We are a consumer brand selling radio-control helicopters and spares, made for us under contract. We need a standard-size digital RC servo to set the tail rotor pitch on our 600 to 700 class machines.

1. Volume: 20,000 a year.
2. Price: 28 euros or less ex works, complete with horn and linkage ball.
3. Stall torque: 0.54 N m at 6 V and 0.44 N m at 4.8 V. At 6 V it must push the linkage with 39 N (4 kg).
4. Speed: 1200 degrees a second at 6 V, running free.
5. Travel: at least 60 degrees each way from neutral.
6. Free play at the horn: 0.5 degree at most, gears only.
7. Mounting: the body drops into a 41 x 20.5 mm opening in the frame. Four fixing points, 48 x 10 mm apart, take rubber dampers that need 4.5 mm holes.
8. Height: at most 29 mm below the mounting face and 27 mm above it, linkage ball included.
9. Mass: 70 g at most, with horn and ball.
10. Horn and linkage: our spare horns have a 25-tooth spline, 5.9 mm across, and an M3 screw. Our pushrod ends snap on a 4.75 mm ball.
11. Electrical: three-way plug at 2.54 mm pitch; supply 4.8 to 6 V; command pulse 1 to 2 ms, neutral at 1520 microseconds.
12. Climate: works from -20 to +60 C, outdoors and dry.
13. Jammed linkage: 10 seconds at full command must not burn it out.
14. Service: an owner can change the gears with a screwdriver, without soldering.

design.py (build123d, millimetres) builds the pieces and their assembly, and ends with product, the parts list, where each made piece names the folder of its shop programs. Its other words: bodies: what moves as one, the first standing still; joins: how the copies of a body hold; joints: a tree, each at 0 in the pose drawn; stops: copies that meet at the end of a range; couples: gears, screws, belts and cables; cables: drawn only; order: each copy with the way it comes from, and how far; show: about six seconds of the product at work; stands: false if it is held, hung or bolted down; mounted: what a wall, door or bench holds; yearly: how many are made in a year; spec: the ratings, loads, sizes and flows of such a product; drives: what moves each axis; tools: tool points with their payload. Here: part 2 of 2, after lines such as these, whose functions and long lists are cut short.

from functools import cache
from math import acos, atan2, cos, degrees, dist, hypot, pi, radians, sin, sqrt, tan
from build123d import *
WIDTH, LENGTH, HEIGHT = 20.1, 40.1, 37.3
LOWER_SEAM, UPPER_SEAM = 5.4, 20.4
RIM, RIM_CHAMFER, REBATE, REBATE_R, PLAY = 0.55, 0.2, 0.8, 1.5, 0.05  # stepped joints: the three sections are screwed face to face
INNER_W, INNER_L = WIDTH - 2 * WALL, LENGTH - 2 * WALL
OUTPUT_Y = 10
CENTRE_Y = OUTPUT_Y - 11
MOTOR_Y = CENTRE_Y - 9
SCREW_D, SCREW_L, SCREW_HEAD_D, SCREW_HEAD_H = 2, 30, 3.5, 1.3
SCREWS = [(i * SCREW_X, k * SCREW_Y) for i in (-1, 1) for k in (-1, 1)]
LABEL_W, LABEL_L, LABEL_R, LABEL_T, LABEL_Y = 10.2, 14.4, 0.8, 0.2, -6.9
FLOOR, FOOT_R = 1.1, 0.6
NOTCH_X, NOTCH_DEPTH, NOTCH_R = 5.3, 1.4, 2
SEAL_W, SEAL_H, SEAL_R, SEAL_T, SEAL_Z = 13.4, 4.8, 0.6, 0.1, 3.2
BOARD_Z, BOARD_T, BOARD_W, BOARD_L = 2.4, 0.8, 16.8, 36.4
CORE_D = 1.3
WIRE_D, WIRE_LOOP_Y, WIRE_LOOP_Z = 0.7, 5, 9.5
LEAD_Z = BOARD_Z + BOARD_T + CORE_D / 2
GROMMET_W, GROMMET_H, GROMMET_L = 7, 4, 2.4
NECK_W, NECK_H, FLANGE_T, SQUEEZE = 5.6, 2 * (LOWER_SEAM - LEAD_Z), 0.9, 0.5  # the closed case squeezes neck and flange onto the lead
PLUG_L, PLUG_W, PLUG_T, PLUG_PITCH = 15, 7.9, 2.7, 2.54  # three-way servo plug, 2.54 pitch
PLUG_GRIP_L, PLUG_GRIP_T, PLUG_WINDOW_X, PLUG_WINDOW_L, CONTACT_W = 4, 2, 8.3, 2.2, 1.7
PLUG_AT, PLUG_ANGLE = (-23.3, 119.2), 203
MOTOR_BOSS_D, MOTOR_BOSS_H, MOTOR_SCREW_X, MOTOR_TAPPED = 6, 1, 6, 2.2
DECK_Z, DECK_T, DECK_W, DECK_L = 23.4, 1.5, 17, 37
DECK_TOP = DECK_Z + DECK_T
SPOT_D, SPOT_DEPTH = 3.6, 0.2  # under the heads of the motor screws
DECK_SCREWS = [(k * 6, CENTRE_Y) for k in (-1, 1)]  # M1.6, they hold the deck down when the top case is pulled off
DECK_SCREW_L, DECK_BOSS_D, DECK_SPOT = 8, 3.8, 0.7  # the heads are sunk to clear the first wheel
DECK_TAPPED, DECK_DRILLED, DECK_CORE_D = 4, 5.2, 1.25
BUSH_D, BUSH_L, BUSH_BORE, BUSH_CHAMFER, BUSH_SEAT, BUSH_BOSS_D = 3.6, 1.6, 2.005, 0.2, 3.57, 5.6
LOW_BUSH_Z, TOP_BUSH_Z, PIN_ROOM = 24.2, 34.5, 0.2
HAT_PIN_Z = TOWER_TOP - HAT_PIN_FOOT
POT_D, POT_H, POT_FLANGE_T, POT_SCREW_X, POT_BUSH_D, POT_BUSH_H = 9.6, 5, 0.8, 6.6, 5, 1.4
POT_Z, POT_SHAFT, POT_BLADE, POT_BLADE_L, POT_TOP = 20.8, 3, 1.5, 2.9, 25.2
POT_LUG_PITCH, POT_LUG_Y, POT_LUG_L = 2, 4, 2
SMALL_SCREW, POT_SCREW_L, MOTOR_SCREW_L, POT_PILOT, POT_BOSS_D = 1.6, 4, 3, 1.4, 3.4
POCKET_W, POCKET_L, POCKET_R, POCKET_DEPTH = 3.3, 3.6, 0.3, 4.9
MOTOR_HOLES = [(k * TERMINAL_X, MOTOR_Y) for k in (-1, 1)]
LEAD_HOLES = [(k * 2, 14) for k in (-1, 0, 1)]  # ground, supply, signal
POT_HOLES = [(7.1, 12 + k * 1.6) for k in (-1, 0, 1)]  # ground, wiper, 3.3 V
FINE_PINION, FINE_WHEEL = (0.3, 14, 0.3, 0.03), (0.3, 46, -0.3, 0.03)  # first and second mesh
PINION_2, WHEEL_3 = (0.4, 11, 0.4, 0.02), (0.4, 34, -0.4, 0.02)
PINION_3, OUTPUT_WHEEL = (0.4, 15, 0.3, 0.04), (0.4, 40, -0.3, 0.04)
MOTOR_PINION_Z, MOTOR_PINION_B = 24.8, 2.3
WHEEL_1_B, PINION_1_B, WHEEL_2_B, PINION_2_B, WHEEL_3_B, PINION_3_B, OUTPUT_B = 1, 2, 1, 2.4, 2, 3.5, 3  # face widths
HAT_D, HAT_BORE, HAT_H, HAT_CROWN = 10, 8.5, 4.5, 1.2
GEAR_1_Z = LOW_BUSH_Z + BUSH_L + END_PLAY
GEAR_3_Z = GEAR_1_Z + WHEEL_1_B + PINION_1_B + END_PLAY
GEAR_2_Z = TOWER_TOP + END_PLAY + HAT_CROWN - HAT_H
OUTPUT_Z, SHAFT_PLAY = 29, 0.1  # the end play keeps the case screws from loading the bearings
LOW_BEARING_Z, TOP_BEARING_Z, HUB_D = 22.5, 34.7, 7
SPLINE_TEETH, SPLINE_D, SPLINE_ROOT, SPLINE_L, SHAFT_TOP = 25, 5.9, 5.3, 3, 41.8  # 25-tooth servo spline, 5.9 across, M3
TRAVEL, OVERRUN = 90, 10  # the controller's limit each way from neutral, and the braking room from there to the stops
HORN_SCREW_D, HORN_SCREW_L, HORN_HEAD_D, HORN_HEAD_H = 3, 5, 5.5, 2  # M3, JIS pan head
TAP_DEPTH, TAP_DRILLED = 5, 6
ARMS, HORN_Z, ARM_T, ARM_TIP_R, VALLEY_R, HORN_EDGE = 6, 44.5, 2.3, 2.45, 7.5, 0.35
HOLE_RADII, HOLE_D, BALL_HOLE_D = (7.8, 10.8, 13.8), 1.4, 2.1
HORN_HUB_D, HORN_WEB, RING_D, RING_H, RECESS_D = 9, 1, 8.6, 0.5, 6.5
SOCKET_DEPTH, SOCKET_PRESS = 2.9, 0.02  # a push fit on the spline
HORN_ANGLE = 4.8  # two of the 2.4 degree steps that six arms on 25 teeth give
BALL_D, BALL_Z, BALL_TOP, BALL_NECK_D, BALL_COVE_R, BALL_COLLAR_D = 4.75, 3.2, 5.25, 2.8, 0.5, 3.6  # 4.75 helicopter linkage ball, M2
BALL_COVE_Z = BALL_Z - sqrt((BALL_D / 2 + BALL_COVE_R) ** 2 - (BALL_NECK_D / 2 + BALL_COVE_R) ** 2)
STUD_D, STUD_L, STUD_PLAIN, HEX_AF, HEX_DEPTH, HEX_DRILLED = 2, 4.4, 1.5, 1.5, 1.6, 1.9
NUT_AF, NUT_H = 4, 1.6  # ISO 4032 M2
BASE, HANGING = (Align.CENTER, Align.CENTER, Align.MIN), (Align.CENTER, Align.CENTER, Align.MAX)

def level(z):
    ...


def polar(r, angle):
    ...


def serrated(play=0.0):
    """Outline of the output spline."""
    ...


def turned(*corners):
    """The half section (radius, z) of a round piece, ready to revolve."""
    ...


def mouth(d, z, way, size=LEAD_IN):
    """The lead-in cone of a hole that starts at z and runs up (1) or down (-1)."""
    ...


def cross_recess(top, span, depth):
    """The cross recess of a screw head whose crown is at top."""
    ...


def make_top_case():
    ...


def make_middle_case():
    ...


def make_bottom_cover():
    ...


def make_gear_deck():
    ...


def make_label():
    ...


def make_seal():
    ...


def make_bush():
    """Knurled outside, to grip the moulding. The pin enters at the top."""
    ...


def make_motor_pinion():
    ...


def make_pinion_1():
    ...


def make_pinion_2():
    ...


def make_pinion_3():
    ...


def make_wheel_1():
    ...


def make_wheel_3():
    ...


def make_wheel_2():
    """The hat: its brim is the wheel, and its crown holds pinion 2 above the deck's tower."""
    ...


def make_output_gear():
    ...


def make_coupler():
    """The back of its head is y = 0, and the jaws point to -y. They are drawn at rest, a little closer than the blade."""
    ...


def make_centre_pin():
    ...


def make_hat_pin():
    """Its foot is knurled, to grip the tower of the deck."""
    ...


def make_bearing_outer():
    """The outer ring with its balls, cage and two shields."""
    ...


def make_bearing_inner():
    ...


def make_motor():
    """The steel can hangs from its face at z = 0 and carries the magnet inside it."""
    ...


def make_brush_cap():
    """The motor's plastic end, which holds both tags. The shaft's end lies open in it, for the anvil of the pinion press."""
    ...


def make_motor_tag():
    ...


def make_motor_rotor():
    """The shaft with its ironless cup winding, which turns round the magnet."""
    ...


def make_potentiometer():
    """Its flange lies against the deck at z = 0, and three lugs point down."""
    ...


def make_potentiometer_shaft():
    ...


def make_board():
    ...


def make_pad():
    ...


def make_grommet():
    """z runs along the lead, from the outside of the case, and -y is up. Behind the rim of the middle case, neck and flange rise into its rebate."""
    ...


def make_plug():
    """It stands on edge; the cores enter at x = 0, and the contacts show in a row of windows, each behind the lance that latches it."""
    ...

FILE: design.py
def make_plug_contact():
    with BuildPart() as contact:
        with BuildSketch(Plane.YZ):
            Rectangle(CONTACT_W, CONTACT_W)
            Rectangle(CORE_D, CORE_D, mode=Mode.SUBTRACT)
        extrude(amount=PLUG_L - 4)
    return contact.part


# ---------------------------------------------------------------- horn and screws


def star():
    with BuildSketch(mode=Mode.PRIVATE) as arm:
        tip, valley = HOLE_RADII[-1], polar(VALLEY_R, 180 / ARMS)
        reach = dist((tip, 0), valley)
        touch = polar(ARM_TIP_R, degrees(acos((valley[0] - tip) / reach) - acos(ARM_TIP_R / reach)))
        with BuildLine():
            Polyline((tip + touch[0], touch[1]), valley, (0, 0), (valley[0], -valley[1]), (tip + touch[0], -touch[1]))
            ThreePointArc((tip + touch[0], -touch[1]), (tip + ARM_TIP_R, 0), (tip + touch[0], touch[1]))
        make_face()
    with BuildSketch(mode=Mode.PRIVATE) as outline:
        with PolarLocations(0, ARMS):
            add(arm.sketch)
    return outline.sketch


@cache
def horn_socket():
    """What the spline and the screw's shank take out of the hub, from below."""
    floor = SHAFT_TOP - HORN_Z + ARM_T
    with BuildPart(mode=Mode.PRIVATE) as socket:
        with BuildSketch(level(floor)):
            add(serrated(-SOCKET_PRESS / 2), rotation=-HORN_ANGLE)
        extrude(amount=-SOCKET_DEPTH)
        with Locations((0, 0, floor)):
            Cylinder(HORN_SCREW_D / 2 + 0.1, HORN_WEB, align=BASE)
        add(mouth(SPLINE_ROOT, floor - SOCKET_DEPTH, 1, 0.45))
    return socket.part


def make_horn():
    """The underside of the arms is z = 0."""
    floor = SHAFT_TOP - HORN_Z + ARM_T
    with BuildPart() as horn:
        extrude(star(), amount=ARM_T)
        fillet(horn.faces().sort_by(Axis.Z)[-1].edges(), HORN_EDGE)
        with BuildSketch(Plane.XZ) as hub:
            Polygon((0, floor - SOCKET_DEPTH), (HORN_HUB_D / 2 - 0.1, floor - SOCKET_DEPTH), (HORN_HUB_D / 2, 0), (RING_D / 2, ARM_T), (RING_D / 2 - 0.1, ARM_T + RING_H), (0, ARM_T + RING_H), align=None)
            fillet(hub.vertices().group_by(Axis.Y)[-1].sort_by(Axis.X)[-1], HORN_EDGE)
        revolve(axis=Axis.Z)
        with Locations((0, 0, floor + HORN_WEB)):
            Cone(RECESS_D / 2 - 0.05, RECESS_D / 2 + 0.05, ARM_T + RING_H, align=BASE, mode=Mode.SUBTRACT)
        add(horn_socket(), mode=Mode.SUBTRACT)
        for radius in HOLE_RADII:
            with PolarLocations(radius, ARMS):
                Cylinder(HOLE_D / 2, ARM_T, align=BASE, mode=Mode.SUBTRACT)
        with Locations((HOLE_RADII[-1], 0)):
            Cylinder(BALL_HOLE_D / 2, ARM_T, align=BASE, mode=Mode.SUBTRACT)
    return horn.part


def make_linkage_ball():
    """Its collar bears on the horn at z = 0."""
    with BuildPart() as ball:
        with BuildSketch(Plane.XZ):
            Polygon((0, -STUD_L), (STUD_D / 2 - 0.2, -STUD_L), (STUD_D / 2, 0.2 - STUD_L), (STUD_D / 2, 0), (BALL_COLLAR_D / 2, 0), (BALL_COLLAR_D / 2, BALL_COVE_Z + 0.2),
                    (BALL_NECK_D / 2, BALL_Z), (0, BALL_Z), align=None)
            with Locations((0, BALL_Z)):
                Circle(BALL_D / 2)
            with Locations((BALL_NECK_D / 2 + BALL_COVE_R, BALL_COVE_Z)):
                Circle(BALL_COVE_R + 0.001, mode=Mode.SUBTRACT)
            Polygon((0, -STUD_L), (BALL_D, -STUD_L), (BALL_D, BALL_TOP), (0, BALL_TOP), align=None, mode=Mode.INTERSECT)
        revolve(axis=Axis.Z)
        with BuildSketch(level(BALL_TOP)):
            RegularPolygon(HEX_AF / 2, 6, major_radius=False)
        extrude(amount=-HEX_DEPTH, mode=Mode.SUBTRACT)
        pilot, bottom = HEX_AF / 2 - 0.005, BALL_TOP - HEX_DRILLED
        revolve(turned((0, BALL_TOP), (pilot, BALL_TOP), (pilot, bottom), (0, bottom - 0.6 * pilot)), Axis.Z, mode=Mode.SUBTRACT)
    return ball.part


def make_ball_nut():
    with BuildPart() as nut:
        with BuildSketch():
            RegularPolygon(NUT_AF / 2, 6, major_radius=False)
        extrude(amount=NUT_H)
        revolve(turned((STUD_D / 2, 0), (NUT_AF / 2, 0), (NUT_AF * 0.6, 0.25), (NUT_AF * 0.6, NUT_H - 0.25), (NUT_AF / 2, NUT_H), (STUD_D / 2, NUT_H)), Axis.Z, mode=Mode.INTERSECT)
    return nut.part


def pan_screw(d, length, head_d, head_h):
    with BuildPart() as screw:
        Cylinder(head_d / 2, head_h, align=BASE)
        fillet(screw.edges().sort_by(Axis.Z)[-1], 0.55 * head_h)
        with Locations((0, 0, -length)):
            Cylinder(d / 2, length, align=BASE)
        chamfer(screw.edges().sort_by(Axis.Z)[0], 0.12 * d)
        add(cross_recess(head_h, 0.6 * head_d, 0.7 * head_h), mode=Mode.SUBTRACT)
    return screw.part


def make_horn_screw():
    return pan_screw(HORN_SCREW_D, HORN_SCREW_L, HORN_HEAD_D, HORN_HEAD_H)


def make_case_screw():
    return pan_screw(SCREW_D, SCREW_L, SCREW_HEAD_D, SCREW_HEAD_H)


def make_motor_screw():
    return pan_screw(SMALL_SCREW, MOTOR_SCREW_L, 3.2, 1.3)


def make_deck_screw():
    return pan_screw(SMALL_SCREW, DECK_SCREW_L, 3.2, 1.3)


def make_potentiometer_screw():
    return pan_screw(SMALL_SCREW, POT_SCREW_L, 3, 1)


# ---------------------------------------------------------------- assembly


def on(y, z, angle=0.0, flip=False):
    """A place on one of the shaft lines."""
    return Location((0, y, z)) * Rot(0, 0, angle) * Rot(180 * flip, 0, 0)


def gap_at(gear, angle):
    """The turn that brings a tooth gap of this gear to that angle."""
    return angle + 180 / gear[1]


HORN_PLACE = on(OUTPUT_Y, HORN_Z - ARM_T, HORN_ANGLE)
BALL_AT = tuple((HORN_PLACE * Pos(HOLE_RADII[-1], 0, ARM_T + BALL_Z)).position)
PLUG_PLACE = Location((*PLUG_AT, 0), PLUG_ANGLE)

LEAD_WAY = [(0, 27, LEAD_Z, 0), (-1.5, 38, 4, 0), (-7, 45.5, 4, -10), (-14, 46, 4, -20), (-22, 42.5, 4, 5), (-30, 39, 4, 40), (-38, 32, 4, 80), (-45.5, 24, 3.5, 90), (-47.5, 12, 2.2, 90),
            (-43.5, 1, 2.2, 90), (-35.5, -10, 2.2, 90), (-27.5, -18.5, 2.2, 90), (-16, -23.5, 2.2, 90), (-6, -26, 2.2, 90), (3, -24, 2.2, 90), (10.6, -20.3, 2.2, 90), (14.2, -14.5, 2.2, 90), (17.8, -8, 2.2, 90),
            (23, 3, 2.2, 90), (25.5, 18, 2.2, 90), (26.5, 32, 2.2, 90), (23.5, 52, 2.2, 90), (19, 86, 2.2, 90), (14, 106, 3.5, 90), (9, 120, 4, 90), (2, 128.5, 4, 90), (-7, 129, 4, 90), (-15, 125, 4, 90)]


def lead_core(k, finish):
    """Core k of the flat lead (-1 ground, 0 supply, 1 signal), from its hole in the board to its contact in the plug."""
    way = [Vector(p[:3]) for p in LEAD_WAY]
    points = [["case", [*LEAD_HOLES[k + 1], LEAD_Z], [0, 1, 0]], ["case", [k * CORE_D, INNER_L / 2 - FLANGE_T, LEAD_Z], [0, 1, 0]], ["case", [k * CORE_D, LENGTH / 2 + GROMMET_L, LEAD_Z], [0, 1, 0]]]
    for n, (spot, row) in enumerate(zip(way, LEAD_WAY)):
        along = (way[min(n + 1, len(way) - 1)] - way[max(n - 1, 0)]).normalized()
        flat, up = polar(k * CORE_D, row[3])
        points.append(["case", list(spot + along.cross(Vector(0, 0, 1)) * flat - Vector(0, 0, up)), list(along)])
    for x in (-1, 4):
        points.append(["case", list((PLUG_PLACE * Pos(x, 0, PLUG_W / 2 - k * PLUG_PITCH)).position), [*polar(1, PLUG_ANGLE), 0]])
    return {"d": CORE_D, "finish": finish, "through": points}


def feedback_wire(k, finish):
    """Wire k from the board up to its lug on the potentiometer, with a loop that lets the board be lifted out."""
    lug = [(k - 1) * POT_LUG_PITCH, OUTPUT_Y + POT_LUG_Y, POT_Z - POT_H - POT_LUG_L]
    return {"d": WIRE_D, "finish": finish, "through": [["case", [*POT_HOLES[k], BOARD_Z + BOARD_T], [0, 0, 1]], ["case", [lug[0] + 2, WIRE_LOOP_Y, WIRE_LOOP_Z + k], [-1, 0, 0.3]], ["case", lug, [0, 0, 1]]]}


if __name__ == "__main__":
    bush, case_screw, motor_screw, pot_screw, contact = make_bush(), make_case_screw(), make_motor_screw(), make_potentiometer_screw(), make_plug_contact()
    outer_ring, inner_ring, tag, deck_screw = make_bearing_outer(), make_bearing_inner(), make_motor_tag(), make_deck_screw()
    assembly = Compound(children=[
        Location() * make_middle_case(),  # Middle case-1
        Location() * make_top_case(),  # Top case-1
        Location() * make_bottom_cover(),  # Bottom cover-1
        Location() * make_gear_deck(),  # Gear deck-1
        *[Location((x, y, NOTCH_DEPTH), (180, 0, 0)) * case_screw for x, y in SCREWS],  # Case screw
        Location((0, LABEL_Y, HEIGHT)) * make_label(),  # Label-1
        Location((0, -LENGTH / 2, SEAL_Z + SEAL_H / 2), (90, 0, 0)) * make_seal(),  # Inspection seal-1
        on(MOTOR_Y, DECK_Z) * make_motor(),  # Motor-1
        on(MOTOR_Y, DECK_Z) * make_motor_rotor(),  # Motor rotor-1
        on(MOTOR_Y, DECK_Z) * make_brush_cap(),  # Motor brush cap-1
        *[Location((x, y, DECK_Z)) * tag for x, y in MOTOR_HOLES],  # Motor tag
        *[Location((k * MOTOR_SCREW_X, MOTOR_Y, DECK_TOP - SPOT_DEPTH)) * motor_screw for k in (-1, 1)],  # Motor screw
        *[Location((x, y, DECK_TOP - DECK_SPOT)) * deck_screw for x, y in DECK_SCREWS],  # Deck screw
        on(MOTOR_Y, MOTOR_PINION_Z, 90) * make_motor_pinion(),  # Motor pinion-1
        on(CENTRE_Y, GEAR_1_Z, gap_at(FINE_WHEEL, -90)) * make_wheel_1(),  # First wheel-1
        on(CENTRE_Y, GEAR_1_Z + WHEEL_1_B + PINION_1_B, -90, True) * make_pinion_1(),  # First pinion-1
        on(MOTOR_Y, GEAR_2_Z, gap_at(FINE_WHEEL, 90)) * make_wheel_2(),  # Second wheel-1
        on(MOTOR_Y, GEAR_2_Z + HAT_H + PINION_2_B, 90, True) * make_pinion_2(),  # Second pinion-1
        on(CENTRE_Y, GEAR_3_Z + PINION_3_B + WHEEL_3_B, gap_at(WHEEL_3, -90), True) * make_wheel_3(),  # Third wheel-1
        on(CENTRE_Y, GEAR_3_Z, gap_at(PINION_3, 90)) * make_pinion_3(),  # Third pinion-1
        on(OUTPUT_Y, OUTPUT_Z) * make_output_gear(),  # Output gear-1
        on(OUTPUT_Y, LOW_BEARING_Z + POCKET_DEPTH, 90) * Rot(90, 0, 0) * make_coupler(),  # Potentiometer coupler-1
        on(CENTRE_Y, LOW_BUSH_Z) * make_centre_pin(),  # Centre pin-1
        on(MOTOR_Y, HAT_PIN_Z) * make_hat_pin(),  # Second pin-1
        *[place * bush for place in (on(CENTRE_Y, LOW_BUSH_Z), on(CENTRE_Y, TOP_BUSH_Z + BUSH_L, flip=True), on(MOTOR_Y, TOP_BUSH_Z + BUSH_L, flip=True))],  # Pin bush
        on(OUTPUT_Y, TOP_BEARING_Z) * outer_ring,  # Upper bearing outer ring-1
        on(OUTPUT_Y, TOP_BEARING_Z) * inner_ring,  # Upper bearing inner ring-1
        on(OUTPUT_Y, LOW_BEARING_Z) * outer_ring,  # Lower bearing outer ring-1
        on(OUTPUT_Y, LOW_BEARING_Z) * inner_ring,  # Lower bearing inner ring-1
        on(OUTPUT_Y, POT_Z) * make_potentiometer(),  # Potentiometer-1
        on(OUTPUT_Y, POT_Z) * make_potentiometer_shaft(),  # Potentiometer shaft-1
        *[Location((k * POT_SCREW_X, OUTPUT_Y, POT_Z - POT_FLANGE_T), (180, 0, 0)) * pot_screw for k in (-1, 1)],  # Potentiometer screw
        Location((0, 0, BOARD_Z)) * make_board(),  # Board-1
        Location((0, 0, FLOOR)) * make_pad(),  # Insulating pad-1
        Location((0, LENGTH / 2, LEAD_Z), (-90, 0, 0)) * make_grommet(),  # Grommet-1
        PLUG_PLACE * make_plug(),  # Plug-1
        *[PLUG_PLACE * Pos(3, 0, PLUG_W / 2 + k * PLUG_PITCH) * contact for k in (-1, 0, 1)],  # Plug contact
        HORN_PLACE * make_horn(),  # Star horn-1
        on(OUTPUT_Y, SHAFT_TOP + HORN_WEB, 30) * make_horn_screw(),  # Horn screw-1
        HORN_PLACE * Pos(HOLE_RADII[-1], 0, ARM_T) * make_linkage_ball(),  # Linkage ball-1
        HORN_PLACE * Location((HOLE_RADII[-1], 0, -NUT_H), 25) * make_ball_nut(),  # Ball nut-1
    ])


def thread(male, d, pitch, start, end, x=0, y=0):
    return {"male": male, "d": d, "pitch": pitch, "from": [x, y, start], "to": [x, y, end]}


def spindle(name, y):
    return {"name": name, "type": "hinge", "on": "case", "moves": name, "at": [0, y, OUTPUT_Z], "axis": [0, 0, 1]}


BLACK, STEEL = "#1b1b1b plastic", "case-hardening steel 16MnCr5"
MOTOR = "coreless DC motor 17 x 20, shaft 2, 6 V, 18000 rpm, stall 8 mNm at 2.6 A"
POT = "servo potentiometer 5k linear, 220 deg, flatted shaft 3"
BEARING = "ball bearing MR106ZZ, 6 x 10 x 3, shielded and greased"
PLUG = "three-way servo plug, 2.54 pitch, 3 A, crimped on its lead"
UP, DOWN = [0, 0, 1], [0, 0, -1]

product = {
    "name": "Standard digital RC tail servo",
    "yearly": 20000,
    "pieces": {
        "Top case": {"folder": "top_case", "material": "PA6-GF30", "finish": BLACK},
        "Middle case": {"folder": "middle_case", "material": "aluminium 6063-T6", "finish": "#b4501e anodised aluminium", "threads": [thread(False, SMALL_SCREW, 0.35, UPPER_SEAM - REBATE, UPPER_SEAM - REBATE - DECK_TAPPED, x, y) for x, y in DECK_SCREWS]},
        "Bottom cover": {"folder": "bottom_cover", "material": "PA6-GF30", "finish": BLACK},
        "Gear deck": {"folder": "gear_deck", "material": "PA6-GF30", "finish": BLACK},
        "Star horn": {"folder": "horn", "material": "PA6-GF30", "finish": BLACK},
        "Label": {"folder": "label", "material": "PET", "finish": "#34343a plastic"},
        "Inspection seal": {"folder": "seal", "material": "PET", "finish": "white plastic"},
        "Motor pinion": {"folder": "motor_pinion", "material": "brass C360", "finish": "brass"},
        "First wheel": {"folder": "wheel_1", "material": STEEL, "finish": "steel"},
        "First pinion": {"folder": "pinion_1", "material": STEEL, "finish": "steel"},
        "Second wheel": {"folder": "wheel_2", "material": STEEL, "finish": "steel"},
        "Second pinion": {"folder": "pinion_2", "material": STEEL, "finish": "steel"},
        "Third wheel": {"folder": "wheel_3", "material": STEEL, "finish": "steel"},
        "Third pinion": {"folder": "pinion_3", "material": STEEL, "finish": "steel"},
        "Output gear": {"folder": "output_gear", "material": STEEL, "finish": "steel", "threads": [thread(False, HORN_SCREW_D, 0.5, SHAFT_TOP - OUTPUT_Z, SHAFT_TOP - OUTPUT_Z - TAP_DEPTH)]},
        "Potentiometer coupler": {"folder": "coupler", "material": "acetal (POM)", "finish": "white plastic"},
        "Pin bush": {"folder": "bush", "material": "brass C360", "finish": "brass"},
        "Second pin": {"folder": "hat_pin", "material": STEEL, "finish": "ground steel"},
        "Linkage ball": {"folder": "linkage_ball", "material": "stainless steel 303", "finish": "chrome", "threads": [thread(True, STUD_D, 0.4, -STUD_L, -STUD_PLAIN)]},
        "Board": {"folder": "board", "material": "FR4", "finish": "green plastic"},
        "Insulating pad": {"folder": "pad", "material": "foam", "finish": "dark grey foam"},
        "Grommet": {"folder": "grommet", "material": "rubber NBR", "finish": "black rubber"},
        "Motor": {"bought": MOTOR, "material": "steel", "finish": "zinc steel", "grams": 15.4, "threads": [thread(False, SMALL_SCREW, 0.35, 0, -MOTOR_TAPPED, k * MOTOR_SCREW_X) for k in (-1, 1)]},
        "Motor rotor": {"bought": MOTOR, "material": "steel", "finish": "copper", "grams": 3},
        "Motor brush cap": {"bought": MOTOR, "material": "PBT", "finish": BLACK, "grams": 0.56},
        "Motor tag": {"bought": MOTOR, "material": "brass", "finish": "brass", "grams": 0.02},
        "Potentiometer": {"bought": POT, "material": "PBT", "finish": "#23402c plastic", "grams": 1.1},
        "Potentiometer shaft": {"bought": POT, "material": "brass", "finish": "brass", "grams": 0.45},
        "Upper bearing outer ring": {"bought": BEARING, "material": "steel", "finish": "steel", "grams": 0.47},
        "Upper bearing inner ring": {"bought": BEARING, "material": "steel", "finish": "steel", "grams": 0.23},
        "Lower bearing outer ring": {"bought": BEARING, "material": "steel", "finish": "steel", "grams": 0.47},
        "Lower bearing inner ring": {"bought": BEARING, "material": "steel", "finish": "steel", "grams": 0.23},
        "Centre pin": {"bought": "needle roller 2 x 11.8 G2, hardened and ground, DIN 5402", "material": "hardened steel, 60 HRC", "finish": "ground steel", "grams": 0.3},
        "Case screw": {"bought": "thread-forming pan head screw 2 x 30, cross recess", "material": "steel", "finish": "blackened steel", "grams": 0.7, "threads": [thread(True, SCREW_D, -0.64, 8 - SCREW_L, -SCREW_L)]},
        "Potentiometer screw": {"bought": "thread-forming pan head screw 1.6 x 4, cross recess", "material": "steel", "finish": "zinc steel", "grams": 0.1, "threads": [thread(True, SMALL_SCREW, -0.5, 0, -POT_SCREW_L)]},
        "Motor screw": {"bought": "ISO7045 M1.6x3"},
        "Deck screw": {"bought": "ISO7045 M1.6x8"},
        "Horn screw": {"bought": "pan head screw M3 x 5, cross recess, JIS B 1111", "material": "steel", "finish": "blackened steel", "grams": 0.5, "threads": [thread(True, HORN_SCREW_D, 0.5, 0, -HORN_SCREW_L)]},
        "Ball nut": {"bought": "ISO4032 M2"},
        "Plug": {"bought": PLUG, "material": "PA6", "finish": BLACK, "grams": 0.3},
        "Plug contact": {"bought": PLUG, "material": "brass", "finish": "gold", "grams": 0.1},
    },
    "bodies": {
        "case": ["Middle case-1"],
        "output": ["Output gear-1", "Upper bearing inner ring-1", "Lower bearing inner ring-1", "Potentiometer coupler-1", "Potentiometer shaft-1", "Star horn-1", "Horn screw-1", "Linkage ball-1", "Ball nut-1"],
        "third gear": ["Third wheel-1", "Third pinion-1"],
        "second gear": ["Second wheel-1", "Second pinion-1"],
        "first gear": ["First wheel-1", "First pinion-1"],
        "rotor": ["Motor rotor-1", "Motor pinion-1"],
    },
    "joins": [
        ["Motor pinion-1", "Motor rotor-1", "press"],
        *[[f"{n} pinion-1", f"{n} wheel-1", "press"] for n in ("First", "Second", "Third")],
        ["Star horn-1", "Output gear-1", "press"],
        ["Gear deck-1", "Top case-1", "press"],
        ["Lower bearing outer ring-1", "Gear deck-1", "press"],
        ["Upper bearing outer ring-1", "Top case-1", "press"],
        ["Pin bush-1", "Gear deck-1", "press"],
        ["Pin bush-2", "Top case-1", "press"],
        ["Pin bush-3", "Top case-1", "press"],
        ["Second pin-1", "Gear deck-1", "press"],
        ["Potentiometer coupler-1", "Output gear-1", "press"],
        *[["Board-1", f"Motor tag-{n}", "solder"] for n in (1, 2)],
        # Thread locker
        ["Ball nut-1", "Linkage ball-1", "glue"],
        ["Horn screw-1", "Output gear-1", "glue"],
        *[[f"Motor screw-{n}", "Motor-1", "glue"] for n in (1, 2)],
        *[[f"Deck screw-{n}", "Middle case-1", "glue"] for n in (1, 2)],
        # Self-adhesive
        ["Insulating pad-1", "Bottom cover-1", "glue"],
        ["Label-1", "Top case-1", "glue"],
        *[["Inspection seal-1", section, "glue"] for section in ("Middle case-1", "Bottom cover-1")],
    ],
    "joints": [
        {**spindle("output", OUTPUT_Y), "range": [-TRAVEL, TRAVEL]},
        spindle("third gear", CENTRE_Y),
        spindle("second gear", MOTOR_Y),
        spindle("first gear", CENTRE_Y),
        spindle("rotor", MOTOR_Y),
    ],
    "stops": [{"joint": "output", "at": k * (TRAVEL + OVERRUN), "between": ["Output gear-1", "Top case-1"]} for k in (-1, 1)],
    "couples": [
        {"follows": "third gear", "drive": "output", "ratio": -OUTPUT_WHEEL[1] / PINION_3[1], "between": ["Third pinion-1", "Output gear-1"]},
        {"follows": "second gear", "drive": "third gear", "ratio": -WHEEL_3[1] / PINION_2[1], "between": ["Second pinion-1", "Third wheel-1"]},
        {"follows": "first gear", "drive": "second gear", "ratio": -FINE_WHEEL[1] / FINE_PINION[1], "between": ["First pinion-1", "Second wheel-1"]},
        {"follows": "rotor", "drive": "first gear", "ratio": -FINE_WHEEL[1] / FINE_PINION[1], "between": ["Motor pinion-1", "First wheel-1"]},
    ],
    # The controller keeps the winding cool: after 2 s of stall it cuts the duty to a fifth (3 W) until the output moves again.
    "drives": [{"joint": "output", "by": ["Motor-1", "Motor rotor-1"], "rated": 0.44, "peak": 0.54, "speed": 1200, "brake": False}],
    "tools": [{"on": "Linkage ball-1", "at": list(BALL_AT), "payload_kg": 4}],
    # Rails: VCC, 4.8 to 6 V and 2.6 A at stall, from the receiver by the red and black cores; 3.3 V, 10 mA, from the board's regulator.
    # Motor: the board's H-bridge, on its own two tags. Potentiometer: 3.3 V, wiper and ground by three wires, into the controller's converter.
    # Command: the white core, into the controller's timer. A servo has no brake and no stop button.
    "cables": [
        lead_core(-1, "black rubber"), lead_core(0, "#d8300f plastic"), lead_core(1, "white plastic"),
        feedback_wire(0, "black rubber"), feedback_wire(1, "white plastic"), feedback_wire(2, "#d8300f plastic"),
    ],
    # Grease: 0.3 g of synthetic PAO and lithium soap with PTFE, -40 to 120 C, on both pins, all thrust faces and all four meshes as the gears go in.
    "order": [
        {"put": ["Gear deck-1"]},
        {"put": ["Pin bush-1", "Second pin-1"], "from": UP, "travel": 12},
        {"put": ["Lower bearing outer ring-1", "Lower bearing inner ring-1"], "from": UP, "travel": 12},
        {"put": ["Potentiometer-1", "Potentiometer shaft-1"], "from": DOWN, "travel": 25},
        {"put": ["Potentiometer screw-1", "Potentiometer screw-2"], "from": DOWN, "travel": 25},
        # The pinion is pressed flush with the shaft, whose other end stands on an anvil
        {"group": "motor", "steps": [{"put": ["Motor-1", "Motor rotor-1", "Motor brush cap-1", "Motor tag-1", "Motor tag-2"]}, {"put": ["Motor pinion-1"], "from": UP, "travel": 6}]},
        {"put": ["@motor"], "from": DOWN, "travel": 26},
        {"put": ["Motor screw-1", "Motor screw-2"], "from": UP, "travel": 16},
        {"put": ["Middle case-1"], "from": DOWN, "travel": 22},
        # A jig holds the deck true to the upper rebate while these are tightened
        {"put": ["Deck screw-1", "Deck screw-2"], "from": UP, "travel": 16},
        # The board is soldered while it lies on the brush cap and the deck's legs; the potentiometer is then turned to neutral, blade across the case
        {"put": ["Board-1"], "from": DOWN, "travel": 6},
        # The grommet is slid on the lead and bonded to it with cyanoacrylate before the lead is soldered to the board, and the plug comes crimped on the lead
        {"put": ["Grommet-1"], "from": DOWN, "travel": 6},
        {"put": ["Plug-1", "Plug contact-1", "Plug contact-2", "Plug contact-3"], "from": UP, "travel": 10},
        {"put": ["Centre pin-1"], "from": UP, "travel": 15},
        # Each compound gear is lapped to its pin after pressing, washed and greased
        {"group": "first gear", "steps": [{"put": ["First wheel-1"]}, {"put": ["First pinion-1"], "from": UP, "travel": 4}]},
        {"put": ["@first gear"], "from": UP, "travel": 14},
        {"group": "second gear", "steps": [{"put": ["Second wheel-1"]}, {"put": ["Second pinion-1"], "from": UP, "travel": 4}]},
        {"put": ["@second gear"], "from": UP, "travel": 12},
        {"group": "output gear", "steps": [{"put": ["Output gear-1"]}, {"put": ["Potentiometer coupler-1"], "from": DOWN, "travel": 7}]},
        {"put": ["@output gear"], "from": UP, "travel": 16},
        {"group": "third gear", "steps": [{"put": ["Third wheel-1"]}, {"put": ["Third pinion-1"], "from": DOWN, "travel": 4}]},
        {"put": ["@third gear"], "from": UP, "travel": 15},
        {"group": "top", "steps": [
            {"put": ["Top case-1"]},
            {"put": ["Pin bush-2", "Pin bush-3"], "from": DOWN, "travel": 20},
            {"put": ["Upper bearing outer ring-1", "Upper bearing inner ring-1"], "from": DOWN, "travel": 20}]},
        # The dowels keep the top case on while the servo is turned over
        {"put": ["@top"], "from": UP, "travel": 25},
        {"group": "bottom", "steps": [{"put": ["Bottom cover-1"]}, {"put": ["Insulating pad-1"], "from": UP, "travel": 8}]},
        {"put": ["@bottom"], "from": DOWN, "travel": 8},
        {"put": [f"Case screw-{n}" for n in range(1, 5)], "from": DOWN, "travel": 34},
        {"put": ["Label-1"], "from": UP, "travel": 8},
        {"put": ["Inspection seal-1"], "from": [0, -1, 0], "travel": 10},
        {"group": "horn", "steps": [{"put": ["Star horn-1"]}, {"put": ["Linkage ball-1"], "from": UP, "travel": 8}, {"put": ["Ball nut-1"], "from": DOWN, "travel": 6}]},
        {"put": ["@horn"], "from": UP, "travel": 8},
        {"put": ["Horn screw-1"], "from": UP, "travel": 15},
    ],
    "show": [{"move": {"output": angle}, "seconds": seconds} for angle, seconds in ((60, 1), (-60, 1.5), (15, 0.8), (-10, 0.4), (8, 0.4), (-5, 0.3), (30, 0.8), (0, 0.8))],
    "spec": {
        "grams": 61,
        "volts": 6, "watts": 15.6,
        "loads": [{"on": "Linkage ball-1", "newtons": 39, "way": [0, 1, 0], "at": list(BALL_AT)}, {"joint": "output", "newton_metres": 0.54}],
    },
    "stands": False,
    "mounted": ["Top case-1"],
}
